**Autonomous mobile robot for floor pallets**

**Who and why**
- Public hospitals and postal depots buy through one framework tender. They move pallets all day between docks, stores and goods lifts.
- They want a low-profile robot that fetches a pallet straight from the floor, without stands or a driver.
- Their own technicians will look after it.

**The load**
- Up to 1,000 kg on a Euro pallet, 1,200 × 800 × 144 mm, entered from its short end.
- Openings are 100 mm high and 227.5 mm wide, on either side of a 145 mm centre block.

**Targets**
- Take a pallet from the floor, ready to travel, within 45 s.
- Travel at 1.3 m/s or more when laden.
- Run an 8-hour shift on one charge.
- Turn on the spot, laden, inside a 2.0 m circle.
- Width: 1.25 m at most.
- Height when empty: 300 mm at most, to pass under conveyors.
- Pallet base in travel: 200 mm above the floor at most.
- Empty mass: 375 kg at most, for the goods lifts.
- Battery exchanged with hand tools in 30 minutes.

**Surroundings**
- Indoors, dry and dusty, 5 to 40 °C.
- Concrete floors, up to 5 mm out of flat under the robot.
- People walk in the same aisles: ISO 3691-4, with stop buttons to ISO 13850.

**Business**
- 1,000 robots a year.
- Factory cost: €12,000 at most.
- We are a vehicle and machine builder with machining, sheet-metal, welding, painting and electronics assembly. Suppliers offer castings, forgings, extrusions, pressings, plastic and rubber mouldings, gears, springs and circuit boards.

---

Positions run forward (x) from the middle of the deck and up from the floor, in millimetres.

**1. Carry the pallet over the drive wheels**

A counterbalanced truck loses on mass. With the load 600 ahead of its front wheels and its own weight 700 behind them, it must weigh 1,000 × 600/700 = 860 kg. A pallet truck with its drive beyond the pallet loses on turning: the far corner is at least √(1,200² + 400²) = 1,265 from the axle, a 2.5 m circle. A plain lifting table cannot get under runners that lie on the floor.

So two forks run out, raise the pallet, and the chassis backs under it. The pallet is then set down on the deck. Seen from above the chassis is an E: a head and three legs, with a fork in each slot. The legs stand under the pallet's three runners.

**2. Lift 240 mm from a fork 90 mm high**

The deck is at 170. The fork's load face rises to 325, so the pallet's base, 100 lower, clears the deck by 55. A vertical screw jack would need several telescopic stages to do this from 90. Scissors fold flat, so each fork has two in tandem, with 350 mm arms.

Flat scissors need a large pull. At first contact the arms stand at 9.7°, and 500 kg asks 4,905/tan 9.7° = 28.7 kN at the nut, about 30 with friction.

- Motor and reducer: 1.91 N m × 20 × 0.92 = 35.1 N m, within the reducer's 44.
- Ball screw 32 × 5 at 90%: 2π × 35.1 × 0.9/0.005 = 39.7 kN. A 10:1 reducer would give only half.
- Peak is limited to 55 kN; the screw bears 82 kN static.
- A roller thrust bearing takes the pull. Its block sits in notches of the fork's side bars: 27,500 N/(15 × 7.5) = 244 MPa at peak, in S355.
- The nut pulls two tie bars through journals at the screw's height, so it sees no tilting moment.

At 12.5 mm/s the full lift takes 11.4 s. A ball screw runs back, so a brake holds the load.

**3. Keep the payload out of the extension**

Each fork stands on six 64 mm load wheels while it lifts. Two pins in upright slots join it to the slide and leave it free to sink to the floor, so the slide never carries the payload. The fork roots reach under the head, and one stage gives the 1,200 stroke; a telescopic slide would add a rail and a drive.

A 06B chain pulls one yoke along a wide profile rail. The motor gives 1.27 × 20 × 0.92/0.0259 = 900 N, ample for forks on rollers: at 2% drag even the whole robot needs only 63. The rail's carriages have wipers against dust.

For travel, pads on the fork top stand out as ears and settle on hangers in the slot. Closing the scissors further then draws the base 38 off the floor, without another motor.

**4. Keep both drive wheels on an uneven floor**

Six wheels on a stiff frame would leave a drive wheel hanging over a 5 mm dip. A spring set for the empty robot would be wrong with 1,000 kg aboard. Instead a rocker joins each drive wheel to the rear castor on its side. Arms of 290 and 200 give the wheel about 200/490 = 41% of the pivot load, empty or laden.

- The pivots lie 176 behind the pallet's middle, so the payload rights the chassis with 9,810 × 0.176 = 1,730 N m. A full-torque start, 2,000 N on a centre of gravity taken as 0.57 m above the pivots, tips it with 1,140.
- Each wheel has 2.39 × 15 × 0.95 = 34 N m; the pair pushes with 907 N. Rolling 1,320 kg at 2% drag needs 259.
- A 150 wheel at 191 rpm gives 1.5 m/s.

**5. Fit the frame between 25 and 166 mm**

The frame is welded S355: 5 mm bent legs, 10 mm outer walls, and a solid 35 × 45 rear beam. The beam is shallow because the fork roots pass below it. Doublers thicken the middle leg where it leaves the head.

The cost aim settles the process. Laser-cut plate needs no dies for dozens of different parts. Among the covers only the four corners justify moulds, and they bring ribs, lamp seats and sensor windows in one piece.

**6. Power, guarding and cables**

The fork roots fill the lower head, so the 51.2 V, 40 Ah battery lies in the middle leg. Four deck screws, four battery screws and three plugs release it. The five servo drives are bolted to the steel frame, which carries their heat away.

A navigation scanner stands on the nose, with its top at 262. Four corner scanners guard travel; contact edges guard creeping. Two controllers read back two relays, which cut drive torque and the brakes' supply. The fork cables run in one energy chain under the middle leg, with slack for the forks' float.

**Making**

- Frame: laser, bend, weld, then cut most threads and bores. The rail seat is milled last, so welding distortion is machined away.
- Pins: quenched and tempered bar, turned and ground. Scissor rollers: turned, hardened, ground.
- Sliders: sawn bar. The nut slider is investment cast, as its journals and cradle would waste much bar.
- Guides: acetal, so the forks do not scrape along the slots' steel walls.
- Tyres: moulded onto turned aluminium hubs.
- Bought: gearmotors, screws, rail, chains, castors, load wheels, bushes, servo drives, sensors, battery.

**Assembly and service**

1. Weld, machine and paint the frame; add hangers, guides and buffers.
2. Fit the extension motor, rail, chain and yoke.
3. Pin in the rockers; bolt on the front castors.
4. Fit battery, drives and boards; tie in the fork cables while the slots are empty.
5. Build the forks on a bench, slide them in, bolt them to the yoke, and screw on their tops.
6. Fit nose, corners and side covers, then most looms, and last the deck.

**Check against the brief**

- Payload 1,000 kg: lift met by calculation with the load up to 100 to one side, as the brief does not promise centred loads. One fork then needs about 45 kN with friction, 13% above the rated 39.7 and below the 55 peak, and only at first contact, as the pull falls while the arms rise. Its scissor rollers would begin to dent a fork top of S355. The top is therefore bent from S700MC, which bears (700/355)² = 3.9 times the load at such a line contact. The order must name a make that may be bent to 6 inside, 1.2 times the thickness. Whether loads stay within 100 must be asked of the buyer. Castors: missed on a twisted floor. If the heavy side's front castor lifts, the payload alone puts 635 × 290/465 = 396 kg on a rear castor rated 400, when its wheel has swung forward to 175 from the pivot; with the robot's own weight it is overloaded, and needs a higher rating.
- Pallet openings: met. The closed fork is 90 high, under 100; the ears clear the outer blocks by 12.5, which demands accurate docking.
- Pick in 45 s: the motions add up to 34 s at rated speed; acceleration and docking to be tested.
- Speed: met, 1.5 m/s against 1.3.
- 8 hours: to be tested. 2,048 Wh allows a mean of 256 W. The 24 V circuits draw 70 without the brakes, and laden travel 259 × 1.5 = 389, so that can fill at most 48% of a shift, before losses. The buyer's duty is not known yet; more needs a larger battery.
- Turning circle: met, 1.71 m of 2.0, set by the nose edge.
- Width: met, 1,128 of 1,250. Neighbouring pallets must stand at least 164 away; the buyer has yet to confirm this, or the wings must shrink.
- Height: met, 262 of 300. Pallet base: met, 170 of 200.
- Mass: about 320 kg of 375 estimated; to be weighed.
- Floor: to be tested. A 5 mm hump turns a rocker less than 1°, and it has 3° one way and 2° the other. But the frame stands on four points, the two pivots and the front castors, so a front castor may lift on a twisted floor; unless the frame is calculated to twist enough, the front pair needs a balance beam. The 70 mm castors dislike sharp sills, whose height the buyer must give.
- Temperature, dust, battery exchange, upkeep by the buyer's technicians: to be tested.
- ISO 3691-4 and ISO 13850: to be assessed. The carried pallet stands 94 beyond the tail, so the rear scanner field is set 94 longer than braking needs.
- Cost: not costed; the parts must be priced at 1,000 a year before release. Laser-cut plate, catalogue drives and a single-stage extension serve it.

design.py (build123d, millimetres) builds the pieces and their assembly, and ends with product, the parts list, where each made piece names the folder of its shop programs. Its other words: bodies: what moves as one, the first standing still; joins: how the copies of a body hold; joints: a tree, each at 0 in the pose drawn; stops: copies that meet at the end of a range; loops: pins that close a linkage; couples: gears, screws, belts and cables; rolls: how it runs on the floor; order: each copy with the way it comes from, and how far; show: about six seconds of the product at work; along: threaded on before the wire is fixed; bends: pressed aside as the other moves; carries: the load of its use; yearly: how many are made in a year; spec: the ratings, loads, sizes and flows of such a product; drives: what moves each axis; tools: tool points with their payload; harnesses: wires and cables with their ends, holds and runs, cut to length. Part 1 of 5:

FILE: design.py
"""Autonomous pallet robot for 1000 kg: an E-shaped chassis with two nesting scissor forks.

X points to the nose, Y to the left. Chassis pieces have their origin on the floor under the middle of the deck,
fork pieces on the floor under the fork's centre line, and small repeated pieces on their own axis.
"""
import math
from functools import cache

from build123d import *


# Outside
DECK_Z, DECK_T, SEAM = 170, 4, 0.5
TAIL_X, HEAD_X, HALF_W = -650, 645, 460
SLOT_IN, SLOT_OUT, SLOT_END = 105, 290, 370
FRONT_R, REAR_R = 60, 25
WING_X, WING_Y, WING_ROOT, WING_TIP, WING_R = 20, 555, 385, 310, 60
WING_EDGE_Z, WING_ROOT_Z, WING_SLOPE = 126, 92, 23
PANEL_X, SKIRT_Z, COVER_T = (-390, 412), 27, 2
NOSE_ROOT_Y, NOSE_ANGLE, NOSE_R, NOSE_FLANGE_Y = 265, 40, 160, 308
TURRET_X, TURRET_Y, TURRET_Z = 690, 125, 198
LIDAR_X, LIDAR_D, LIDAR_H = 748, 104, 64
HOUSING_T, HOUSING_END_Y = 3, 270
RECESS_AT, RECESS, RECESS_DEPTH = (312, 114), (66, 44, 4), 0.6  # the sunk panel in each front housing
HOUSING_RIB, HOUSING_RIB_Z, LIMITER_D, LIMITER_KNURL, LIMITER_FLANGE = (6, 1.8), (96, 128), 8, 0.2, 1  # ribs and screw sleeves
LIGHT_Z, LIGHT_FRONT_X, LIGHT_REAR_X, LIGHT_END_Y, LIGHT_W = (147, 159), 456, -465, (320, SLOT_OUT + 8), 22
SCAN_Z, SCAN_FRONT_X, SCAN_REAR_X, SCAN_END_Y = (66, 88), 565, -555, (375, 322)
STOP_AT, STOP_HOLE, STOP_DEPTH = (-503, HALF_W, 98), 22.3, 18  # IEC 60947-5-1 panel hole
BUTTON_Y, BUTTON_Z, BUTTON_HOLE = -152, (142, 107), 16.2
BUMPER_Z, BUMPER_H, BUMPER_T, BUMPER_START_X, WING_BUMPER_END = 25, 20, 9, 295, 332
TAIL_BUMPER_Z, TAIL_BUMPER_W, TIP_BUMPER_Z = 62, 172, 20
DISPLAY_AT, DISPLAY_WINDOW = (550, 185), (60, 80)
CAMERA_X, CAMERA_HOLE, EYE_Z, EYE_WINDOW = 135, 24, 101, (50, 26)
PAD_X, PAD_L, PAD_W, PAD_T, PAD_TAPER = (205, -440), 176, 180, 5, 28

# Frame: under 200 MPa with 1000 kg on it, half of that on the middle leg, and 1 kN across each rocker
FRAME_Z, FRAME_T, FRAME_R, RIB_T, CLEARANCE = DECK_Z - DECK_T, 5, 10, 10, 25
LEG_OUT, WALL_T, WALL_X = HALF_W - HOUSING_T, 10, (-595, 585)
BAY_Y = (SLOT_OUT + FRAME_T, LEG_OUT - WALL_T)
LEG_Y, BAY_W, LEG_FLOOR = sum(BAY_Y) / 2, BAY_Y[1] - BAY_Y[0], CLEARANCE + FRAME_T
SPINE_Z, DOUBLER_T, DOUBLER_X = 82, 6, (-300, -150)
SPINE_FLOOR, SPINE_IN = SPINE_Z + FRAME_T, SLOT_IN - FRAME_T - DOUBLER_T
BEAM_Z, REAR_BEAM_X = 121, (SLOT_END, SLOT_END + 35)
BEAM_T, FRONT_BEAM_X, FRONT_BEAM_Y, POST_Y = 15, 625, 312, 240
SHELF_Z = BEAM_Z + 4
TRAY_Y, TRAY_Z = 93, CLEARANCE + COVER_T
NOSE_FLOOR, NOSE_RIM, NOSE_BAY_Y = TRAY_Z + FRAME_T, 8, 135
TAIL_POST_X, TAIL_POST_W = (TAIL_X + HOUSING_T, -607), 25
BULKHEAD_X, CAMERA_W, DECK_LUG = 115, 42, (26, 14)
CAMERA_POST_X = CAMERA_X + CAMERA_W / 2
OUTRIGGER_X = [WING_X + k * 270 for k in (-1, 0, 1)]
CABLE_WINDOW_AT, CABLE_WINDOW, NOSE_WINDOW_AT, NOSE_WINDOW = (441, 138), (50, 24, 8), (170, 140), (64, 20, 8)  # length, height, radius
BEAM_HOLE, BEAM_HOLE_Y, BEAM_HOLE_Z, LINER_T = 24, (65, 314), 144, 1
LEAD_HOLE, WING_LEAD_X, WING_LEAD_Y, WING_LEAD_Z = 10, 270, 438, WING_EDGE_Z + BUMPER_H / 2
TAIL_LEAD_X, TAIL_LEAD_Y, TAIL_LEAD_Z = range(-490, 640, 160), 82, 74
WIRE_HOLE, TAIL_LEAD_HOLE = 8, (660, 80)
WELL_R = 12

# Running gear
AXLE_X, WHEEL_D, WHEEL_W, TRACK, TYRE_T = -30, 150, 48, 840, 8
AXLE_Z, WHEEL_Y = WHEEL_D / 2, (TRACK - WHEEL_W) / 2
WHEEL_WEB, WHEEL_DISH, WHEEL_PILOT, WHEEL_PCD = 14, 110, 24, 44
RIM_GROOVE_Z, RIM_GROOVE_W, RIM_GROOVE_D = (10, 34), 4, WHEEL_D - 2 * TYRE_T - 4
# The chassis stands on the front castors and the rocker pins, 176 behind the pallet's middle: laden, 2850 N m right it, and the drives' peak tips with 1140.
# Should it rear, the front heels land after 2 degrees and the rear castors take over; the tail has then come down 11.
ROCKER_X, ROCKER_Z, ROCKER_Y, ROCKER_T, ROCKER_SWING = -320, 135, 378, 12, (-3, 2)
ROCKER_PIN, ROCKER_BORE, ROCKER_HUB, ROCKER_HUB_Y = 25, 28, 36, (BAY_Y[0] + 2, BAY_Y[1] - 2)
GUSSET_L, GUSSET_W, GUSSET_TILT = 190, (45, 8), 2  # width at the hub, where its weld ends short of the bush, and at the tip
KEEPER_T, KEEPER_GROOVE = 4, 19
GEARBOX_SPIGOT, GEARBOX_PITCH, GEARBOX_Y = 70, 70, 337
CASTOR_X, CASTOR_H, CASTOR_D, CASTOR_TRAIL, CASTOR_PITCH = (505, -520), 100, 70, 25, 72
BUFFER_ARM, BUFFER_H, BUFFER_Y, BUFFER_GAP = 15, 15, 389, 3  # a buffer is squeezed 2.5 at most when the heel lands
SEAT_X, SEAT_L, HEEL_ARM, SEAT_Z = (-90, 130), 60, (-18, -4), LEG_FLOOR + RIB_T  # seats from the rocker pin; buffer and heel outward from a seat's middle

# Fork extension
STROKE, FLOAT, DIP, SPARE = 1200, 38, 12, 2  # a fork hangs 38 above the floor; it can sink 12 below it and rise 2 more
PICK, UNHOOK = STROKE - 20, 40  # the robot stops within 10; the pallet's face is then 65 behind the edges, and 25 behind the unhooked tips
RAIL_Y, RAIL_X, RAIL_W, RAIL_PITCH, RAIL_ROWS, RUNNER_X, RUNNER_H = -44, (-632, 734), 42, 40, 23, (607, 696), 16  # wide profile rail, size 15
RAIL_BAR_X, RAIL_BAR_W, RAIL_BAR_T, RAIL_STOCK, RAIL_SHOULDER = (-626, 736), 50, 10, 2.5, 1.5
RAIL_SEAT_Y = (RAIL_Y - RAIL_W / 2 - 0.5, RAIL_Y + RAIL_W / 2)  # the rail lies against the inner shoulder, and clear of the outer
RAIL_Z, RAIL_H, RAIL_GRIP = SPINE_Z - RAIL_BAR_T + RAIL_STOCK, 9.5, 5
YOKE_Z, YOKE_X, TAIL_BUFFER_AT = (RAIL_Z - RUNNER_H - 6, RAIL_Z - RUNNER_H), (575, 733), (70, 56.5)
CHAIN_PITCH, CHAIN_ROLLER, CHAIN_LINKS, TEETH = 9.525, 6.35, 292, 17  # ISO 606 chain 06B-1
CHAIN_PLATE, CHAIN_PIN, CHAIN_INSIDE, CHAIN_OVER_PLATES, CHAIN_OVER_PINS = 8.2, 3.28, 5.72, 10.8, 13.5
CHAIN_Y, CHAIN_Z, IDLER_X, EXTENSION_SPIGOT, SHIM_T = 45, 73, -605, 40, 1
PITCH_R = CHAIN_PITCH / 2 / math.sin(math.pi / TEETH)
SPROCKET_X = IDLER_X + (CHAIN_LINKS - TEETH) / 2 * CHAIN_PITCH
DOG_X, DOG_Y, DOG_Z, DOG_L, DOG_W, DOG_T = SPROCKET_X - 6.5 * CHAIN_PITCH, 5, YOKE_Z[1] + 12, 44, 16, 5
HOME_X, HOME_Y, HOME_W = DOG_X + DOG_L / 2 + BUFFER_H, -1, 18
CHAIN_KEEPER_L, CHAIN_KEEPER_H, CHAIN_SAG, PIN_GROOVE = 413, 20.5, 1, (5, 2.2)
CHAIN_KEEPER_X = [51 + k * (CHAIN_KEEPER_L + 1) for k in (-1, 0, 1)]
DRAG_R, DRAG_W, DRAG_H, DRAG_BORE, DRAG_FIXED_X, DRAG_MOVING_X, LIFT_CABLE = 75, 28, 24, 20, 60, 652, 9.5
DRAG_INSIDE, DRAG_PLATE_T, DRAG_PIN, DRAG_PITCH = (22, 13), 1.5, 8, 32  # the chain lies on its side, with the two cables abreast between its cross bars
EAR_AT, YOKE_TIE_Y, TRAY_TIE_X, TRAY_TIE_Y = (724, 109), -5, (200, 330, 460, 590, 705), -72
LINK_X, LINK_Y, LINK_Z, LINK_PIN, LINK_SHOULDER, LINK_PLAY, LINK_WASHER = (443, 563), (97.2, 117.2), 59, 10, 16, 0.6, 2
LINK_SCREW_X, LINK_STEP = (587, 628, 669), 10
GUIDE_X, GUIDE_T, GUIDE_WEAR, GUIDE_Z, GUIDE_SCREW_Z = (225, -330, -565), 11, 1.5, (32, 57), 48  # 1.5 from the forks' sides
MOUTH_L, MOUTH_H, MOUTH_SCREW_Y = 18, 20, (85, 98)
TOP_GUIDE_X, TOP_GUIDE_L, TOP_GUIDE_Z, TOP_GUIDE_TIP, TOP_GUIDE_SCREW_Z = (328, -580), 20, (98, 144, 162), 3, (112, 134)  # foot, knee and tip of the ramp

# Forks, standing on the floor
FORK_Y, FORK_W, FORK_X, TOP_END = (SLOT_IN + SLOT_OUT) / 2, 160, (TAIL_X, 620), 362
CLOSED_H, PARKED_H, RAISED_H = 90, 96, 330  # Euro pallet opening 100 high
BASE_Z, BASE_FLOOR, BAR_T, BAR_Z = 6, 10, 8, 49
BAR_IN, LINK_SEAT = FORK_W / 2 - BAR_T, LINK_SHOULDER - LINK_WASHER - BAR_T - LINK_PLAY
TOP_Z, TOP_T, TOP_R, TOP_SKIRT = PARKED_H - PAD_T, 5, 6, 28
ARM_L, ARM_T, INNER_Y, OUTER_Y, ROLLER_D = 350, 12, 45.4, 59.4, 26  # 0.5 of side play at each bush's flange
LOW_Z, HIGH_Z = BASE_FLOOR + ROLLER_D / 2, TOP_Z - TOP_T - ROLLER_D / 2
ARM_ANGLE = math.degrees(math.asin((HIGH_Z - LOW_Z) / ARM_L))
SPAN = ARM_L * math.cos(math.radians(ARM_ANGLE))
PIVOT_X = (266, -212)
SLIDER_X = [x - SPAN for x in PIVOT_X]
PIN, PIN_SEAT, CENTRE_PIN, CENTRE_SEAT, SHAFT_SEAT = 15, 17, 20, 23, 14  # ISO 3547 wrapped bushes
LUG_PIN, LEAD_IN, CENTRE_HEAD, PULLER = 12, 0.5, 1, (6, 9)
RUNNING, PRESS, LIGHT_PRESS, SLIP = 0.04, 0.05, 0.035, 0.01  # off the shaft, on a ground pin, on one in a thin eye, off a bearing's journal
LUG_Y, TOP_LUG_Y, LUG_L, LUG_PITCH = 45.9, 31.9, 50, 34
TIE_Y, TIE_Z, TIE_SCREWS = (31, 41), (11.5, 51.5), [(21, 33), (41, 33)]
SLIDER_TAIL, SLIDER_NOSE, SLIDER_HEAD, TRUNNION_Y = 50, 14, (65, 117), 18.3
GIMBAL_X, GIMBAL_Y, GIMBAL_PIN, GIMBAL_SEAT, GIMBAL_EYE, SCREW_WAY = 36, (17.5, TIE_Y[0] - 0.3), 30, 34, 27, 36
GIMBAL_CORE = 14
SCREW_Z, SCREW_D, LEAD, JOURNAL, DRIVE_END = 42, 32, 5, 20, 14
NUT_D, NUT_L, NUT_PCD, NUT_FLANGE = 50, 50, 65, 12  # DIN 69051 flanged nut 32 x 5
THRUST_X, THRUST_L, RADIAL_SEAT, THRUST_SEAT, BEARING_W, WASHER_T, WEB_END = 293, 40, 47, 40, 14, 4, 23  # bearings 7204 and 81204
THRUST_Y, THRUST_Z, TENON_Z, NOTCH_STOCK, NOTCH_RELIEF = 67, (BASE_FLOOR + 0.5, CLOSED_H - PAD_T - TOP_T - 0.5), 30, 1.5, 8
LOCK_NUT_L, JOURNAL_L, COUPLING_L = 18, 56, 38
BRACKET_L, BRACKET_PILOT = 58, 56
MOTOR_W, MOTOR_SPIGOT, MOTOR_PCD = 60, 50, 70  # 60 mm servo frame
REDUCER_X, REDUCER_L, LIFT_UNIT_L, SENSOR_SOCKET = THRUST_X + THRUST_L + BRACKET_L, 82, 232, 95
FLOOR_ROLLER_X, FLOOR_ROLLER_D, FLOOR_ROLLER_Y = (380, -140, -614), 64, (47.5, 71.5)
AXLE, AXLE_SEAT, AXLE_TIP, AXLE_LUG_Y = 20, 22, 16, (42, 47)
TIP_SENSOR_Z, TIP_SENSOR_L, TIP_PLATE_Y, TIP_PLATE_Z, TIP_LEAD_Y = 60, 18, 42, 75, 20
CONDUIT_X, CONDUIT_Y, CONDUIT_D, CONDUIT_WALL, CONDUIT_R = (-580, 266), (50, BAR_IN + BAR_T / 2), 6, 0.5, 12
CONDUIT_Z, THRUST_LEAD_Y = BAR_Z + CONDUIT_D / 2, 60

# Electrics
BATTERY_X, BATTERY_Y, BATTERY_H = (-572, 90), 92, 76
BOARD_T, STANDOFF_H, DISPLAY_POST_H = 1.6, 6, 20
DISPLAY_Z = SHELF_Z + STANDOFF_H + BOARD_T + DISPLAY_POST_H
GASKET_T, GASKET_Z, BEZEL = 6, FRAME_Z - 4, 9  # the covers squeeze the foam by a third
POWER_AT, POWER_BOARD, CONTROL_BOARD, LIGHT_BOARD = (256, 0), (170, 166), (100, 140), (112, 30)
LIGHT_BOARD_X, LIGHT_BOARD_Y, LIGHT_SCREW_Y, LIGHT_SCREW_PITCH = (520, -548), 435, 445, 100
STRIP_R, STRIP_T, STRIP_LEGS = FRONT_R - LIGHT_W, 2, (125, 80)
STRIP_X, STRIP_Y = (HEAD_X - FRONT_R, TAIL_X + FRONT_R), HALF_W - FRONT_R
DRIVE_L, DRIVE_W, DRIVE_H, DRIVE_PITCH, DRIVE_FOOT = 110, 28, 62, 122, 4
HEAD_DRIVES, LEG_DRIVE = [(500, -40), (500, -72), (540, -8)], (250, 345)
SUPPLY_SOCKET, RESISTOR_SOCKET, MOTOR_SOCKET, AUXILIARY_SOCKET = (0, 16, "Mini-Fit 2x6"), (8, 36, "XT30"), (-5, 43, "Mini-Fit 2x8"), (6, 40, "JST GH 4")
CONTACTOR_AT, CONTACTOR_PITCH, CONTACTOR_FOOT, RESISTOR_AT = (135, 60), 50, 4, (250, 415)
COMPUTER_AT, COMPUTER_FOOT, SCANNER_AT = (545, -198), 4, [(603, 418), (-622, 432)]
PARK_AT, PARK_FOOT = (606, FORK_Y + BAR_IN + BAR_T / 2), 4
CHARGER_AT, SOUNDER_AT, EYE_X = (768, 30), (790, -38), 792
CHARGER_SIZE, CONTACT_Z = (48, 60, 10), 16  # a dock's sprung contacts pass under the nose edge at 23, and are pressed 7

# Plugs, as nets from pin 1 onward
VOLTS, DRIVE_PLUG_Y, LIGHT_PLUG_X = 51.2, (-56, -28, 0, 28, 56), (-42, -19.3, -6.3, 22.5, 42, 2.3, 11.5)
DRIVE_PEG_X, BUS_PADS_AT, CONTROL_PEG_X, LINK_PLUG_Y, COMPUTER_PLUG_Y = 78, (-62, 44), -45.1, 4, -18
SOCKETS = {"Mini-Fit 2x6": (24.8, 7.8, 9), "Mini-Fit 2x8": (7.8, 33.2, 9), "Micro-Fit 2x2": (7.1, 7.1, 6), "XT30": (5.4, 10.4, 6),
           "USB-A": (12.5, 5.1, 12), "RJ45": (12, 7, 13), "SMA": (6.4, 6.4, 4), "JST GH 4": (6.5, 4.3, 4)}
COMPUTER_SOCKETS = [(-50, 52, 15, "Micro-Fit 2x2"), (-50, 24, 15, "USB-A"), (-50, -2, 15, "USB-A"), (-50, -45, 15, "SMA"), (50, 42, 15, "RJ45"), (50, 14, 15, "USB-A")]
LINK_PINS = ["+24V", "+24VC", "+24VB", "CANH", "STO1", "COIL", "BRAKE", "PRE", "BUS_SENSE", "GND", "GND", "GND", "CANL", "STO2", "MAIN", "RELEASE", "WAKE", "DOCK_SENSE"]
COMPUTER_PINS, BMS_PINS, COIL_PINS = ["+24VC", "CANH", "GND", "CANL"], ["CANH", "CANL", "GND", "WAKE"], ["COIL", "MAIN"]
FEED_PINS, STOP_PINS, STRIP_PINS, DISPLAY_PINS = ["+24V", "GND", "CANH", "CANL"], ["A1", "A2", "B1", "B2"], ["STRIP", "LAMP"], ["+5V", "GND", "TX", "RX"]
GUARDS = {place: [f"{place}_{line}" for line in ("A", "B", "EDGE")] for place in ("OWN", "FAR", "LF", "LR", "RF", "RR", "NOSE")}  # a scanner's two outputs, and an edge
FIELD_PINS, SPEED_PINS = ["FIELD1_A", "FIELD2_A", "FIELD1_B", "FIELD2_B"], ["SPEED1", "SPEED2", "+24V", "GND"]
SCANNER_PINS, EDGE_PINS, WING_EDGE_PINS = FEED_PINS + GUARDS["OWN"][:2] + FIELD_PINS, ["OWN_EDGE", "GND"], ["WING_EDGE", "GND"]
LOOM_PINS = [*FEED_PINS, "LAMP", *STOP_PINS, *FIELD_PINS, *GUARDS["OWN"], *GUARDS["FAR"], "WING_EDGE", *SPEED_PINS]
SIDE_PINS = [[*FEED_PINS, "LAMP_L", "FEED_A", "LOOP_A", "STOP_B", "LOOP_B", *FIELD_PINS, *GUARDS["LF"], *GUARDS["LR"], "LW_EDGE", "L_SPEED1", "L_SPEED2"],
             [*FEED_PINS, "LAMP_R", "LOOP_A", "STOP_A", "LOOP_B", "RELAY_B", *FIELD_PINS, *GUARDS["RF"], *GUARDS["RR"], "RW_EDGE", "R_SPEED1", "R_SPEED2"]]
FORK_PINS = [["+24V", f"{tip}_SENSOR", f"{tip}_EDGE", "GND"] for tip in ("LT", "RT")]  # the lift drives' auxiliary sockets
TAIL_EDGE_PINS, PARK_PINS = ["TAIL_EDGE", "GND"], ["+24V", "GND", "PARK_A", "PARK_B"]
TIP_PINS = ["TIP_24V", "ENC_0V", "TIP", "TIP_EDGE", "ENC_0V"]
NOSE_PINS = ["+24V", "HORN", "WAKE", "GND", "RESET", "GND", "+24VB", "KEY"]
LIDAR_PINS, NOSE_EDGE_PINS = ["+24V", "GND", *GUARDS["NOSE"][:2], *FIELD_PINS], ["NOSE_EDGE", "GND"]

# Screws
PITCH = {3: 0.5, 4: 0.7, 5: 0.8, 6: 1, 8: 1.25, 10: 1.5}
CLEAR = {3: 3.4, 4: 4.5, 5: 5.8, 6: 6.6, 8: 9, 10: 10.5}
SINK = 2.24  # ISO 10642 head over thread diameter

UP, DOWN, FORE, AFT, LEFT, RIGHT = (0, 0, 1), (0, 0, -1), (1, 0, 0), (-1, 0, 0), (0, 1, 0), (0, -1, 0)
HANDS, SIDES, CUT = ("left", "right"), (1, -1), Mode.SUBTRACT
ON_BASE = (Align.CENTER, Align.CENTER, Align.MIN)


def about(middle, size):
    return middle - size / 2, middle + size / 2


def grid(a, b, pitch_a, pitch_b):
    return [(u, v) for u in sorted(set(about(a, pitch_a))) for v in sorted(set(about(b, pitch_b)))]


def ring(a, b, pcd, count, start=45):
    turns = [math.radians(start + k * 360 / count) for k in range(count)]
    return [(a + pcd / 2 * math.cos(t), b + pcd / 2 * math.sin(t)) for t in turns]


def at_x(x, points):
    return [(x, y, z) for y, z in points]


def at_y(y, points):
    return [(x, y, z) for x, z in points]


def at_z(z, points):
    return [(x, y, z) for x, y in points]


def both(points):
    return [(p[0], s * p[1], *p[2:]) for s in SIDES for p in points]


def drive_pins(k):
    plus, brake = f"DRIVE{k + 1}", "WHEEL_BRAKE" if k in (0, 4) else "BRAKE"
    return [plus, plus, "GND", brake, "CANH", "STO1", plus, "GND", "GND", "+24VC", "CANL", "STO2"]


def nut_travel(height):
    return SPAN - math.sqrt(ARM_L ** 2 - (HIGH_Z - LOW_Z + height - PARKED_H) ** 2)


# Hole patterns
REAR_BEAM_MID, FRONT_BEAM_MID, TAIL_MID = sum(REAR_BEAM_X) / 2, FRONT_BEAM_X + BEAM_T / 2, TAIL_X + RIB_T / 2
TAIL_POST_AT = (sum(TAIL_POST_X) / 2, SLOT_OUT + TAIL_POST_W / 2)
OUTRIGGER_SCREW_Y, BULKHEAD_SCREW_Y, RIM_SCREW_Z = 515, about(LEG_Y, 70), 154
TAIL_DECK_SCREW, RIB_DECK_SCREW = (TAIL_POST_AT[0] + 10, TAIL_POST_AT[1]), (TAIL_POST_X[1] + RIB_T / 2, 388)
SIDE_DECK_SCREWS = [TAIL_DECK_SCREW, RIB_DECK_SCREW, *[(x, OUTRIGGER_SCREW_Y) for x in OUTRIGGER_X], *[(BULKHEAD_X, y) for y in BULKHEAD_SCREW_Y],
                    (REAR_BEAM_MID, 420), (FRONT_BEAM_MID, 302)]
HEAD_DECK_SCREWS = [(x, y) for x in (REAR_BEAM_MID, FRONT_BEAM_MID) for y in (-276, -112, 112, 276)]
MIDDLE_DECK_SCREWS = both([(SLOT_END - DECK_LUG[0] / 2, SPINE_IN - DECK_LUG[1] / 2), (TAIL_X + 30, SLOT_IN - FRAME_T - DECK_LUG[1] / 2)])
DECK_SCREWS = both(SIDE_DECK_SCREWS) + HEAD_DECK_SCREWS + MIDDLE_DECK_SCREWS
PANEL_SCREWS = [(-376, 80), (-135, 54), (100, 54), (402, 80)]
CORNER_SCREW_X, CORNER_SCREW_Y, CORNER_SCREW_Z, NOSE_SCREW_Z = (430, -408), (292, TAIL_POST_AT[1]), (60, 130), (60, 146)
POST_SCREWS = grid(*TAIL_POST_AT, 16, 0)
HANGER_L, HANGER_T, HANGER_Z, HANGER_LAP = 60, 10, (100, TOP_Z + FLOAT), 15
HANGER_X = [x + PAD_L / 2 - PAD_TAPER - HANGER_LAP + HANGER_L / 2 for x in PAD_X]
HANGER_SCREWS = [p for x in HANGER_X for p in grid(x, sum(HANGER_Z) / 2, 32, 0)]
TOP_GUIDE_SCREWS = [(x, z) for x in TOP_GUIDE_X for z in TOP_GUIDE_SCREW_Z]
GUIDE_HOLES, MOUTH_SCREWS = grid(0, GUIDE_SCREW_Z, 28, 0), [(y, TRAY_Z + MOUTH_H / 2) for y in MOUTH_SCREW_Y]
GUIDE_SCREWS = [(x + u, z) for x in GUIDE_X for u, z in GUIDE_HOLES]
RAIL_SCREWS = [h for k in range(34) for h in grid(sum(RAIL_X) / 2 + (k - 16.5) * RAIL_PITCH, RAIL_Y, 0, RAIL_ROWS)]
HEAD_DRIVE_SCREWS = [h for at in HEAD_DRIVES for h in grid(*at, DRIVE_PITCH, 0)]
TENON_X, PARK_HOLES = about(THRUST_X + THRUST_L / 2, 18), grid(0, 0, 24, 0)
RUNNER_HOLES = grid(0, 0, 35, 45)
RUNNER_SCREWS = [(x + u, RAIL_Y + v) for x in RUNNER_X for u, v in RUNNER_HOLES]
LINK_SCREWS, CHAIN_KEEPER_HOLES = [(x, sum(LINK_Y) / 2) for x in LINK_SCREW_X], [(k * 170, 0) for k in (-1, 0, 1)]
CHAIN_KEEPER_SCREWS = [(x + u, CHAIN_Y) for x in CHAIN_KEEPER_X for u, _ in CHAIN_KEEPER_HOLES]
DOG_SCREWS = grid(DOG_X, DOG_Y, 24, 0)
TRAY_SCREWS = [*grid(TAIL_MID, 0, 0, 110), *grid(FRONT_BEAM_X + 12, 0, 0, 80)]
DRAG_FIXED_SCREWS, DRAG_MOVING_SCREWS = grid(DRAG_FIXED_X + 12, -DRAG_R + 18, 12, 0), grid(DRAG_MOVING_X + 12, DRAG_R + 17, 12, 0)
BATTERY_SCREWS = grid(sum(BATTERY_X) / 2, 0, BATTERY_X[1] - BATTERY_X[0] + 15, 156)
POWER_HOLES = [(x, y) for x in (-80, 0, 80) for y in (-78, 78)] + [(0, 0)]
CONTROL_HOLES = grid(0, 0, CONTROL_BOARD[0] - 10, CONTROL_BOARD[1] - 10)
POWER_POSTS = [(POWER_AT[0] + x, POWER_AT[1] + y) for x, y in POWER_HOLES]
CONTROL_POSTS = [(DISPLAY_AT[0] + x, DISPLAY_AT[1] + y) for x, y in CONTROL_HOLES]
COMPUTER_HOLES, SCANNER_HOLES, LIDAR_HOLES = grid(0, 0, 70, 152), grid(0, 0, 24, 0), ring(0, 0, 76, 4)
CAMERA_HOLES, CAMERA_Z = grid(0, 0, 0, 16), (108, GASKET_Z - 20)
CHARGER_HOLES, EYE_HOLES, SOUNDER_HOLES, TIP_SCREWS = grid(0, 0, 0, 76), grid(0, 0, 0, 40), grid(0, 0, 0, 40), grid(0, TIP_SENSOR_Z, 32, 0)
GEARBOX_SCREWS, KEEPER_HOLES = grid(AXLE_X, AXLE_Z, GEARBOX_PITCH, GEARBOX_PITCH), grid(0, -20, 24, 0)
MOTOR_HOLES, NUT_HOLES = ring(0, 0, MOTOR_PCD, 4), ring(0, 0, NUT_PCD, 4) + ring(0, 0, NUT_PCD, 2, 0)
EXTENSION_HOLES = grid(0, 0, 48, 58)
EXTENSION_SCREWS = [(SPROCKET_X + x, CHAIN_Y + y) for x, y in EXTENSION_HOLES]
LIGHT_HOLES = grid(0, LIGHT_SCREW_Y - LIGHT_BOARD_Y, LIGHT_SCREW_PITCH, 0)
TOP_SCREWS = [h for x in PIVOT_X for h in grid(x, 0, LUG_PITCH, 2 * TOP_LUG_Y + ARM_T)]
JACK_AT = (TAIL_X, CHAIN_Y, SPINE_FLOOR + 8)
NUT_RANGE = [nut_travel(CLOSED_H), nut_travel(RAISED_H)]
THREAD_L = round(THRUST_X - SLIDER_X[0] - SLIDER_HEAD[0] + 3)


def moved(points, by):
    return [(x + by[0], y + by[1]) for x, y in points]


# Features

def facing(point, way):
    return Location(Plane(point, z_dir=way))


def block(x, y, z, mode=Mode.ADD):
    with Locations((sum(x) / 2, sum(y) / 2, sum(z) / 2)):
        Box(abs(x[1] - x[0]), abs(y[1] - y[0]), abs(z[1] - z[0]), mode=mode)


def rods(d, points, way, length, mode=Mode.ADD):
    with Locations(*[facing(p, way) for p in points]):
        Cylinder(d / 2, length, align=ON_BASE, mode=mode)


def holes(d, points, way, depth):
    rods(d, points, way, depth, CUT)


def tapped(m, points, way, depth):
    """Blind tapped holes; the tap drill goes three pitches deeper."""
    core, deeper = m - PITCH[m], depth + 3 * PITCH[m]
    holes(m, points, way, depth)
    holes(core, points, way, deeper)
    with Locations(*[facing(Vector(p) + Vector(way) * deeper, way) for p in points]):
        Cone(core / 2, 0, 0.3 * core, align=ON_BASE, mode=CUT)


def countersunk(m, points, way, depth, deeper=0.0):
    holes(CLEAR[m], points, way, depth)
    with Locations(*[facing(p, way) for p in points]):
        Cone(SINK * m / 2 + deeper, m / 2, (SINK - 1) * m / 2 + deeper, align=ON_BASE, mode=CUT)


def seats(d, points, way, depth, lead_in=LEAD_IN):
    """Reamed through holes with a lead-in at each end."""
    holes(d, points, way, depth)
    with Locations(*[facing(p, way) for p in points], *[facing(Vector(p) + Vector(way) * depth, -Vector(way)) for p in points]):
        Cone(d / 2 + lead_in, d / 2 - lead_in, 2 * lead_in, align=ON_BASE, mode=CUT)


def along_x(sketch, x, mode=Mode.ADD):
    """Extrudes a sketch in (y, z) between two values of x."""
    extrude(Plane.YZ.offset(min(x)) * sketch, max(x) - min(x), dir=FORE, mode=mode)


def along_y(sketch, y, mode=Mode.ADD):
    """Extrudes a sketch in (x, z) between two values of y."""
    extrude(Plane.XZ.offset(-min(y)) * sketch, max(y) - min(y), dir=LEFT, mode=mode)


def along_z(sketch, z, mode=Mode.ADD):
    """Extrudes a sketch in (x, y) between two values of z."""
    extrude(Plane.XY.offset(min(z)) * sketch, max(z) - min(z), dir=UP, mode=mode)


def outline(*corners):
    """A polygon; a third number at a corner is its radius."""
    if sum(a[0] * b[1] - b[0] * a[1] for a, b in zip(corners, corners[1:] + corners[:1])) < 0:
        corners = corners[::-1]
    with BuildSketch() as s:
        Polygon(*[c[:2] for c in corners], align=None)
        for x, y, radius in [c for c in corners if len(c) > 2 and c[2] > 0]:
            fillet(s.vertices().sort_by_distance((x, y, 0))[0], radius)
    return s.sketch


def window(a, b, radius=2):
    return outline((a[0], b[0], radius), (a[1], b[0], radius), (a[1], b[1], radius), (a[0], b[1], radius))


def opening(at, length, height, radius):
    return window(about(at[0], length), about(at[1], height), radius)


def slot(start, end, width):
    with BuildSketch() as s:
        SlotCenterPoint((Vector(start) + Vector(end)) / 2, end, width)
    return s.sketch


def beside(path, distance):
    """The corners of a path, moved to its left, with their radii."""
    points = [Vector(p[:2]) for p in path]
    ways = [(b - a).normalized() for a, b in zip(points, points[1:])]
    corners = []
    for corner, point, before, after in zip(path, points, ways[:1] + ways, ways + ways[-1:]):
        shift = Vector(UP).cross(before + after) * (distance / (1 + before.dot(after)))
        radius = corner[2] - math.copysign(1, before.cross(after).Z) * distance if len(corner) > 2 else 0
        corners.append((point.X + shift.X, point.Y + shift.Y, radius))
    return corners


def band(path, near, far):
    """A wall of even thickness along a path, between two distances to its left."""
    return outline(*beside(path, near), *beside(path, far)[::-1])


def swept(path, *corners):
    """A section, given as (distance outward, z), laid along a path whose corners have one radius."""
    way = (Vector(path[1][:2]) - Vector(path[0])).normalized()
    with BuildPart() as p:
        with BuildLine() as line:
            FilletPolyline(*[c[:2] for c in path], radius=path[1][2])
        with BuildSketch(Plane(path[0], x_dir=way.cross(Vector(UP)), z_dir=-way)):
            add(outline(*corners))
        sweep(path=line.wire())
    return p.part


def spun(*corners):
    """Revolves a half section, given as (diameter, z), about Z."""
    revolve(Plane.XZ * outline(*[(c[0] / 2, *c[1:]) for c in corners]), Axis.Z)


def stepped(steps, lead_in=LEAD_IN):
    """A shaft from z = 0 upward, as (diameter, length) steps, with a lead-in at each end."""
    corners, z = [], 0
    for d, length in steps:
        corners += [(d, z), (d, z + length)]
        z += length
    first, last = steps[0][0], steps[-1][0]
    spun((0, 0), (first - 2 * lead_in, 0), (first, lead_in), *corners[1:-1], (last, z - lead_in), (last - 2 * lead_in, z), (0, z))


def sleeve(outer, bore, length, lead_in=LEAD_IN):
    c = lead_in
    spun((bore + 2 * c, 0), (outer - 2 * c, 0), (outer, c), (outer, length - c), (outer - 2 * c, length),
         (bore + 2 * c, length), (bore, length - c), (bore, c))


def other_hand(part):
    with BuildPart() as p:
        add(mirror(part, Plane.XZ, mode=Mode.PRIVATE))
    return p.part


# Plan outlines of the skin; the robot lies to the left of each path
NOSE_X = HEAD_X - HOUSING_T
NOSE_APEX = NOSE_X + NOSE_ROOT_Y * math.tan(math.radians(NOSE_ANGLE))
NOSE_CENTRE = NOSE_APEX - NOSE_R / math.cos(math.radians(NOSE_ANGLE))
WING_PATH = [(WING_X + WING_ROOT, HALF_W), (WING_X + WING_TIP, WING_Y, WING_R), (WING_X - WING_TIP, WING_Y, WING_R), (WING_X - WING_ROOT, HALF_W)]


def nose_at(y):
    return NOSE_APEX - abs(y) * math.tan(math.radians(NOSE_ANGLE)), y


def nose_way(angle):
    return Vector(FORE).rotate(Axis.Z, angle)


def nose_path(y):
    return [nose_at(-y), (NOSE_APEX, 0, NOSE_R), nose_at(y)]


def front_path(x, y):
    return [(HEAD_X, y), (HEAD_X, HALF_W, FRONT_R), (x, HALF_W)]


def rear_path(x, y):
    return [(x, HALF_W), (TAIL_X, HALF_W, REAR_R), (TAIL_X, y)]


def channel(y, bottom, top, t, radius):
    return band([(y[0], top), (y[0], bottom, radius + t), (y[1], bottom, radius + t), (y[1], top)], 0, t)


BUTTONS = [((*nose_at(BUTTON_Y), z), nose_way(-NOSE_ANGLE)) for z in BUTTON_Z]
BUTTONS.append(((*nose_at(-BUTTON_Y), BUTTON_Z[1]), nose_way(NOSE_ANGLE)))  # brake release, on the far flank
EDGE_LEAD_Z = 37
FRONT_EDGE_LEAD, REAR_EDGE_LEAD, NOSE_EDGE_LEAD = (HEAD_X, 345, EDGE_LEAD_Z), (TAIL_X, 365, EDGE_LEAD_Z), (*nose_at(115), EDGE_LEAD_Z)
TAIL_EDGE_LEAD, TIP_EDGE_LEAD = (TAIL_X, TAIL_LEAD_Y - 4, TAIL_LEAD_Z), (FORK_X[0], TIP_LEAD_Y, TIP_BUMPER_Z + BUMPER_H / 2)


# Frame

def make_leg_angle_left():
    bend, wall, skirt = FRAME_R + FRAME_T, BAY_Y[1], LEG_OUT - 1
    flat, low, across = SLOT_OUT + bend, (CLEARANCE, CLEARANCE + bend + 1), (SLOT_OUT, wall)
    wheel_well, motor_end = about(AXLE_X, WHEEL_D + 10), AXLE_X - 250
    with BuildPart() as p:
        along_x(band([(SLOT_OUT, FRAME_Z), (SLOT_OUT, CLEARANCE, bend), (LEG_Y, CLEARANCE)], 0, FRAME_T), (TAIL_POST_X[1], FRONT_BEAM_X))
        along_z(outline((TAIL_X + 4, SLOT_OUT, 2), (TAIL_POST_X[1] - 5, SLOT_OUT, 2), (TAIL_POST_X[1] - 5, flat), (NOSE_X - 3, flat, 2),
                        (NOSE_X - 3, wall, FRONT_R - 10), (WALL_X[0], wall), (WALL_X[0], skirt, 2), (TAIL_X + 4, skirt, REAR_R - 4)), (CLEARANCE, LEG_FLOOR))
        for x in CASTOR_X:  # castor wells
            block(about(x, 100), across, low, CUT)
            along_z(outline((x - 50, LEG_Y - 56), (x + 50, LEG_Y - 56), (x + 76, LEG_Y - 22), (x + 76, LEG_Y + 22), (x + 50, LEG_Y + 56),
                            (x - 50, LEG_Y + 56), (x - 76, LEG_Y + 22), (x - 76, LEG_Y - 22)), low, CUT)
        block(wheel_well, across, low, CUT)
        block((motor_end, AXLE_X), (SLOT_OUT, ROCKER_Y + 2), low, CUT)  # the motor swings down into it
        for x in (about(CASTOR_X[0], 100), (motor_end, wheel_well[1])):  # round corners, where the wall's lower edge is in tension
            along_y(window(x, (CLEARANCE, low[1] + WELL_R), WELL_R), (SLOT_OUT, flat), CUT)
        block(REAR_BEAM_X, across, (BEAM_Z, FRAME_Z), CUT)
        along_y(opening(CABLE_WINDOW_AT, *CABLE_WINDOW), (SLOT_OUT, flat), CUT)
        holes(ROCKER_PIN, [(ROCKER_X, SLOT_OUT, ROCKER_Z)], LEFT, FRAME_T)
        holes(5, at_y(SLOT_OUT, HANGER_SCREWS + GUIDE_SCREWS + TOP_GUIDE_SCREWS), LEFT, FRAME_T)
        holes(4, at_z(CLEARANCE, grid(*LEG_DRIVE, DRIVE_PITCH, 0) + grid(*RESISTOR_AT, DRIVE_PITCH, 0)), UP, FRAME_T)
        holes(CLEAR[5], at_z(CLEARANCE, POST_SCREWS), UP, FRAME_T)
        holes(CLEAR[4], at_z(CLEARANCE, [h for at in SCANNER_AT for h in moved(SCANNER_HOLES, at)]), UP, FRAME_T)
    return p.part


def make_leg_angle_right():
    return other_hand(make_leg_angle_left())


def make_leg_wall():
    """It backs both corner housings and the stop switch, and steps down under the lights and scanners."""
    (tail, head), steps, face = WALL_X, (SCAN_REAR_X + 10, LIGHT_REAR_X + 11, LIGHT_FRONT_X - 11, SCAN_FRONT_X - 10), WALL_T / 2
    under_light, under_scan = LIGHT_Z[0] - 15, SCAN_Z[0] - 6
    with BuildPart() as p:
        along_y(outline((tail, CLEARANCE), (head, CLEARANCE), (head, under_scan, 4), (steps[3], under_scan, 4), (steps[3], under_light, 4),
                        (steps[2], under_light, 4), (steps[2], FRAME_Z), (steps[1], FRAME_Z), (steps[1], under_light, 4), (steps[0], under_light, 4),
                        (steps[0], under_scan, 4), (tail, under_scan, 4)), about(0, WALL_T))
        along_y(slot((steps[0], STOP_AT[2]), (STOP_AT[0], STOP_AT[2]), 32), about(0, WALL_T), CUT)
        block(REAR_BEAM_X, about(0, WALL_T), (BEAM_Z, FRAME_Z), CUT)
        seats(ROCKER_PIN, [(ROCKER_X, face, ROCKER_Z)], RIGHT, WALL_T)
        holes(WHEEL_PCD + 16, [(AXLE_X, face, AXLE_Z)], RIGHT, WALL_T)  # the wheel's screws come out here, and the wheel drops through its well
        holes(LEAD_HOLE, [(WING_LEAD_X, face, WING_LEAD_Z)], RIGHT, WALL_T)
        holes(5, at_y(face, PANEL_SCREWS + moved(KEEPER_HOLES, (ROCKER_X, ROCKER_Z)) + [(x, z) for x in CORNER_SCREW_X for z in CORNER_SCREW_Z]), RIGHT, WALL_T)
    return p.part


def make_middle_channel():
    floor = (SPINE_Z, SPINE_FLOOR)
    with BuildPart() as p:
        along_x(channel((-SLOT_IN, SLOT_IN), SPINE_Z, FRAME_Z, FRAME_T, FRAME_R), (TAIL_X + RIB_T, FRONT_BEAM_X))
        along_z(outline((FRONT_BEAM_X, -87), (HEAD_X, -87, 4), (HEAD_X, -75, 4), (RAIL_BAR_X[1], -75, 4), (RAIL_BAR_X[1], -30, 4), (EYE_X + 12, -30, 4), (EYE_X + 12, 30, 4),
                        (EYE_X - 12, 30, 2), (EYE_X - 12, 20), (SPROCKET_X + 34, 20), (SPROCKET_X + 34, 87, 4), (FRONT_BEAM_X, 87)), floor)
        along_z(slot((SPROCKET_X, CHAIN_Y), (SPROCKET_X + 45, CHAIN_Y), EXTENSION_SPIGOT + 0.4), floor, CUT)  # the gearmotor slides in
        along_z(slot((IDLER_X - 8, CHAIN_Y), (IDLER_X + 4, CHAIN_Y), CLEAR[10]), floor, CUT)
        block(REAR_BEAM_X, (-SLOT_IN, SLOT_IN), (BEAM_Z, FRAME_Z), CUT)
        along_y(opening(CABLE_WINDOW_AT, *CABLE_WINDOW), (-SLOT_IN, SLOT_IN), CUT)
        holes(5, at_y(-SLOT_IN, HANGER_SCREWS + TOP_GUIDE_SCREWS), LEFT, 2 * SLOT_IN)
        holes(28, [(CAMERA_X, 0, SPINE_Z)], UP, FRAME_T)
        holes(WIRE_HOLE, [(*TAIL_LEAD_HOLE, SPINE_Z)], UP, FRAME_T)
        holes(4, at_z(SPINE_Z, HEAD_DRIVE_SCREWS + grid(*CONTACTOR_AT, 0, CONTACTOR_PITCH)), UP, FRAME_T)
        holes(3, at_z(SPINE_Z, POWER_POSTS), UP, FRAME_T)
        holes(5, at_z(SPINE_Z, BATTERY_SCREWS + CHAIN_KEEPER_SCREWS), UP, FRAME_T)
        holes(CLEAR[4], at_z(SPINE_Z, moved(EYE_HOLES, (EYE_X, 0))), UP, FRAME_T)
        countersunk(5, at_z(SPINE_Z, EXTENSION_SCREWS), UP, FRAME_T)
    return p.part


def rail_blank():
    with BuildPart() as p:
        block(RAIL_BAR_X, about(RAIL_Y, RAIL_BAR_W), (SPINE_Z - RAIL_BAR_T, SPINE_Z))
        holes(4, at_z(SPINE_Z, RAIL_SCREWS), DOWN, RAIL_BAR_T)
        holes(CLEAR[4], at_z(SPINE_Z, HEAD_DRIVE_SCREWS[:2]), DOWN, RAIL_BAR_T)  # the tap of a drive's screw runs out here
    return p.part


def make_rail_bar():
    """Stitch welded under the middle leg and its tongue. The rail's seat and shoulders are milled in the finished frame, whose bow the stock takes up."""
    low = SPINE_Z - RAIL_BAR_T
    with BuildPart() as p:
        add(rail_blank())
        block(RAIL_BAR_X, about(RAIL_Y, RAIL_BAR_W), (low, RAIL_Z - RAIL_SHOULDER), CUT)
        block(RAIL_BAR_X, RAIL_SEAT_Y, (low, RAIL_Z), CUT)
    return p.part


def make_home_lug():
    """It carries the buffer that ends the inward stroke, in line with the chain's dog."""
    (near, far), low = about(0, HOME_W), YOKE_Z[1] + 3
    with BuildPart() as p:
        along_x(outline((near, low, 3), (far, low, 3), (far, SPINE_Z), (near, SPINE_Z)), (0, RIB_T))
        holes(6, [(0, 0, DOG_Z)], FORE, RIB_T)
    return p.part


def make_spine_doubler():
    """It thickens the middle leg's wall where that leaves the rear beam: 2.5 kN m give 67 MPa."""
    low, y = SPINE_FLOOR + FRAME_R, about(0, DOUBLER_T)
    with BuildPart() as p:
        along_y(outline((DOUBLER_X[0], low, 3), (FRONT_BEAM_X, low), (FRONT_BEAM_X, FRAME_Z), (DOUBLER_X[1], FRAME_Z, 60), (DOUBLER_X[0], low + 16, 3)), y)
        block(REAR_BEAM_X, y, (BEAM_Z, FRAME_Z), CUT)
        along_y(opening(CABLE_WINDOW_AT, *CABLE_WINDOW), y, CUT)
        holes(10, at_y(y[0], HANGER_SCREWS[:2] + TOP_GUIDE_SCREWS[:2]), LEFT, DOUBLER_T)
    return p.part


def make_rear_beam():
    with BuildPart() as p:
        block(REAR_BEAM_X, (-LEG_OUT, LEG_OUT), (BEAM_Z, FRAME_Z))
        holes(BEAM_HOLE, both([(SLOT_END, y, BEAM_HOLE_Z) for y in BEAM_HOLE_Y]), FORE, REAR_BEAM_X[1] - SLOT_END)  # cable ways
        holes(LEAD_HOLE, both([(SLOT_END, WING_LEAD_Y, WING_LEAD_Z)]), FORE, REAR_BEAM_X[1] - SLOT_END)
        tapped(5, at_z(FRAME_Z, [h for h in DECK_SCREWS if h[0] == REAR_BEAM_MID]), DOWN, 10)
    return p.part


def make_leg_web():
    """It closes an outer leg under the rear beam, so that the beam keeps the leg from twisting."""
    inner, outer = about(0, BAY_W)
    with BuildPart() as p:
        along_x(outline((inner, LEG_FLOOR, FRAME_R + 1), (outer, LEG_FLOOR, 4), (outer, BEAM_Z), (inner, BEAM_Z)), about(0, RIB_T))
        along_x(window((inner + 11, -10), (LEG_FLOOR + 11, 100), 10), about(0, RIB_T), CUT)  # wheel supply
    return p.part


def make_tail_rib():
    """It carries the deck under the pallet's corner block."""
    tip = RIB_DECK_SCREW[1] + 12
    with BuildPart() as p:
        along_x(outline((BAY_Y[0], LEG_FLOOR, FRAME_R + 1), (tip - 50, LEG_FLOOR), (tip - 50, 105, 10), (tip, 145, 4), (tip, FRAME_Z), (BAY_Y[0], FRAME_Z)), about(0, RIB_T))
        tapped(5, [(0, RIB_DECK_SCREW[1], FRAME_Z)], DOWN, 10)
    return p.part


def make_front_beam():
    x = (FRONT_BEAM_X, FRONT_BEAM_X + BEAM_T)
    half = [(114, SPINE_FLOOR), (114, BEAM_Z, 6), (POST_Y, BEAM_Z, 6), (POST_Y, NOSE_FLOOR), (FRONT_BEAM_Y, NOSE_FLOOR), (FRONT_BEAM_Y, FRAME_Z)]
    near, far = about(CHAIN_Y + 3, MOTOR_W + 10)
    with BuildPart() as p:
        along_x(outline(*half, *[(-c[0], *c[1:]) for c in half[::-1]]), x)
        along_x(outline((near, SPINE_FLOOR), (far, SPINE_FLOOR), (far, 100, 3), (93, 100, 6), (93, 126, 6), (far, 140, 6), (far, 155, 6), (near, 155, 6)), x, CUT)  # extension motor, charger leads
        along_x(window((-88, -36), (114, 150), 8), x, CUT)  # fork cables
        for s in SIDES:  # cable ways to the nose
            along_x(opening((s * NOSE_WINDOW_AT[0], NOSE_WINDOW_AT[1]), *NOSE_WINDOW), x, CUT)
        tapped(5, at_z(FRAME_Z, [h for h in DECK_SCREWS if h[0] == FRONT_BEAM_MID]), DOWN, 10)
        holes(5, both([(x[1], CORNER_SCREW_Y[0], z) for z in NOSE_SCREW_Z]), AFT, BEAM_T)
    return p.part


def make_tail_plate():
    ear = TRAY_Z + MOUTH_H - 1
    half = [(SLOT_IN, TRAY_Z, 2), (SLOT_IN, ear, 2), (TRAY_Y - 6, ear, 3), (TRAY_Y - 6, SPINE_Z), (SLOT_IN, SPINE_Z, 10), (SLOT_IN, FRAME_Z)]
    with BuildPart() as p:
        along_x(outline(*half, *[(-c[0], *c[1:]) for c in half[::-1]]), (TAIL_X, TAIL_X + RIB_T))
        countersunk(6, [JACK_AT], FORE, RIB_T)
        holes(6, [(TAIL_X, *TAIL_BUFFER_AT)], FORE, RIB_T)
        holes(WIRE_HOLE, [TAIL_EDGE_LEAD], FORE, RIB_T)
        holes(5, both(at_x(TAIL_X, MOUTH_SCREWS)), FORE, RIB_T)
        tapped(5, at_z(TRAY_Z, TRAY_SCREWS[:2]), UP, 10)
    return p.part


def make_bulkhead():
    y = about(0, BAY_W)
    with BuildPart() as p:
        along_x(outline((y[0], LEG_FLOOR, FRAME_R + 1), (y[1], LEG_FLOOR, FRAME_R + 1), (y[1], 148), (y[1] - 22, 148, 4), (y[1] - 22, FRAME_Z),
                        (y[0] + 22, FRAME_Z), (y[0] + 22, 148, 4), (y[0], 148)), about(0, RIB_T))
        along_x(window((-58, 58), (55, 135), 15), about(0, RIB_T), CUT)
        tapped(5, [(0, v - LEG_Y, FRAME_Z) for v in BULKHEAD_SCREW_Y], DOWN, 10)
    return p.part


def make_outrigger():
    tip = WING_Y - COVER_T
    with BuildPart() as p:
        along_x(outline((LEG_OUT, WING_ROOT_Z + 8), (tip, WING_EDGE_Z + 14), (tip, FRAME_Z), (LEG_OUT, FRAME_Z)), about(0, RIB_T))
        tapped(5, [(0, OUTRIGGER_SCREW_Y, FRAME_Z)], DOWN, 10)
        tapped(5, [(0, tip, RIM_SCREW_Z)], RIGHT, 10)
    return p.part


def shelf(side, m, screws):
    with BuildPart() as p:
        along_z(window((REAR_BEAM_X[1], FRONT_BEAM_X), (side * SLOT_IN, side * SLOT_OUT), 6), (BEAM_Z, SHELF_Z))
        holes(m, at_z(BEAM_Z, screws), UP, SHELF_Z - BEAM_Z)
    return p.part

def make_control_shelf():
    with BuildPart() as p:
        add(shelf(1, 3, CONTROL_POSTS))
        holes(4, at_z(BEAM_Z, moved(PARK_HOLES, PARK_AT)), UP, SHELF_Z - BEAM_Z)
        holes(13, [(*PARK_AT, BEAM_Z)], UP, SHELF_Z - BEAM_Z)
    return p.part


def make_computer_shelf():
    return shelf(-1, 4, moved(COMPUTER_HOLES, COMPUTER_AT))


def castor_plate(width):
    with BuildPart() as p:
        along_z(window(about(0, 98), about(0, width), 4), (0, RIB_T))
        holes(CLEAR[8], at_z(0, grid(0, 0, CASTOR_PITCH, CASTOR_PITCH)), UP, RIB_T)
    return p.part


def make_castor_seat():
    return castor_plate(BAY_W)


def make_buffer_seat():
    """It carries a buffer, and the rocker's heel lands on it."""
    with BuildPart() as p:
        along_z(window(about(0, SEAT_L), (ROCKER_Y + 1, BAY_Y[1])), about(0, RIB_T))
        holes(6, [(BUFFER_ARM, BUFFER_Y, RIB_T / 2)], DOWN, RIB_T)
    return p.part


def make_camera_post():
    with BuildPart() as p:
        along_x(window((-15, 15), (SPINE_FLOOR, FRAME_Z), 0), (CAMERA_POST_X, CAMERA_POST_X + FRAME_T))
        holes(CLEAR[4], [(CAMERA_POST_X, y, z) for z in CAMERA_Z for _, y in CAMERA_HOLES], FORE, FRAME_T)
    return p.part


def make_deck_lug():
    with BuildPart() as p:
        along_z(opening((0, 0), *DECK_LUG, 1), (-RIB_T, 0))
        holes(5, [(0, 0, 0)], DOWN, RIB_T)
    return p.part


def make_nose_floor():
    """In front of each fork only a rim is left, so that the lift motor's plug and cable can sink past it."""
    rim, inner = beside(nose_path(NOSE_ROOT_Y - 3), COVER_T), beside(nose_path(NOSE_ROOT_Y - 3), COVER_T + NOSE_RIM)[-1]
    x, y, _ = beside(nose_path(NOSE_BAY_Y), COVER_T + NOSE_RIM)[-1]
    bay = [(*inner[:2], 2), (x, y, 8), (FRONT_BEAM_X, y, 4)]
    with BuildPart() as p:
        along_z(outline(*rim, *bay, *[(c[0], -c[1], c[2]) for c in bay[::-1]]), (TRAY_Z, NOSE_FLOOR))
        along_z(opening(CHARGER_AT, CHARGER_SIZE[0] + 1, CHARGER_SIZE[1] + 1, 1), (TRAY_Z, NOSE_FLOOR), CUT)
        along_z(window((FRONT_BEAM_X - 20, DRAG_MOVING_X + 55), (DRAG_R - 27, DRAG_R + 20), 8), (TRAY_Z, NOSE_FLOOR), CUT)  # the energy chain's moving end
        holes(12, at_z(TRAY_Z, moved(LIDAR_HOLES, (LIDAR_X, 0))), UP, FRAME_T)  # a driver reaches the turret screws
        holes(4, at_z(TRAY_Z, moved(CHARGER_HOLES, CHARGER_AT) + moved(SOUNDER_HOLES, SOUNDER_AT)), UP, FRAME_T)
        holes(5, at_z(TRAY_Z, TRAY_SCREWS[2:]), UP, FRAME_T)
        along_z(slot((FRONT_BEAM_X, TRAY_TIE_Y), (TRAY_TIE_X[-1] + 40, TRAY_TIE_Y), 28), (TRAY_Z, NOSE_FLOOR), CUT)  # it slides on round the fork cables
    return p.part


def make_chain_tray():
    end, flat, z = FRONT_BEAM_X - 3, TRAY_Y - 2 * COVER_T - 1, (CLEARANCE, TRAY_Z)
    start, tip, finger = TAIL_X + RIB_T + MOUTH_L + 2, TRAY_TIE_X[-1] + 10, TRAY_TIE_Y + 16
    with BuildPart() as p:
        along_x(channel((-TRAY_Y, TRAY_Y), CLEARANCE, CLEARANCE + 13, COVER_T, COVER_T), (start, end))
        block((TAIL_X - 2, start), (-flat, flat), z)
        along_z(outline((end, -flat), (tip, -flat, 4), (tip, finger, 4), (FRONT_BEAM_X + 24, finger, 4), (FRONT_BEAM_X + 24, 60, 4), (end, 60)), z)
        along_z(window(about(CAMERA_X, 80), (-45, 45), 8), z, CUT)  # the floor camera's view
        holes(6, at_z(CLEARANCE, [h for x in TRAY_TIE_X for h in grid(x, TRAY_TIE_Y, 0, 16)]), UP, COVER_T)  # cable ties
        holes(CLEAR[5], at_z(CLEARANCE, TRAY_SCREWS), UP, COVER_T)
        holes(CLEAR[4], at_z(CLEARANCE, DRAG_FIXED_SCREWS), UP, COVER_T)
    return p.part


def make_tail_post():
    length = TAIL_POST_X[1] - TAIL_POST_X[0]
    with BuildPart() as p:
        block(about(0, length), about(0, TAIL_POST_W), (LEG_FLOOR, FRAME_Z))
        block((-length / 2, 0), about(0, TAIL_POST_W), (LIGHT_Z[0] - 0.5, LIGHT_Z[1] + 0.5), CUT)  # the light guide runs out to the slot
        tapped(5, [(TAIL_DECK_SCREW[0] - TAIL_POST_AT[0], 0, FRAME_Z)], DOWN, 12)
        tapped(5, [(x - TAIL_POST_AT[0], 0, LEG_FLOOR) for x, _ in POST_SCREWS], UP, 13)
        tapped(5, [(-length / 2, 0, z) for z in CORNER_SCREW_Z], FORE, 14)
    return p.part
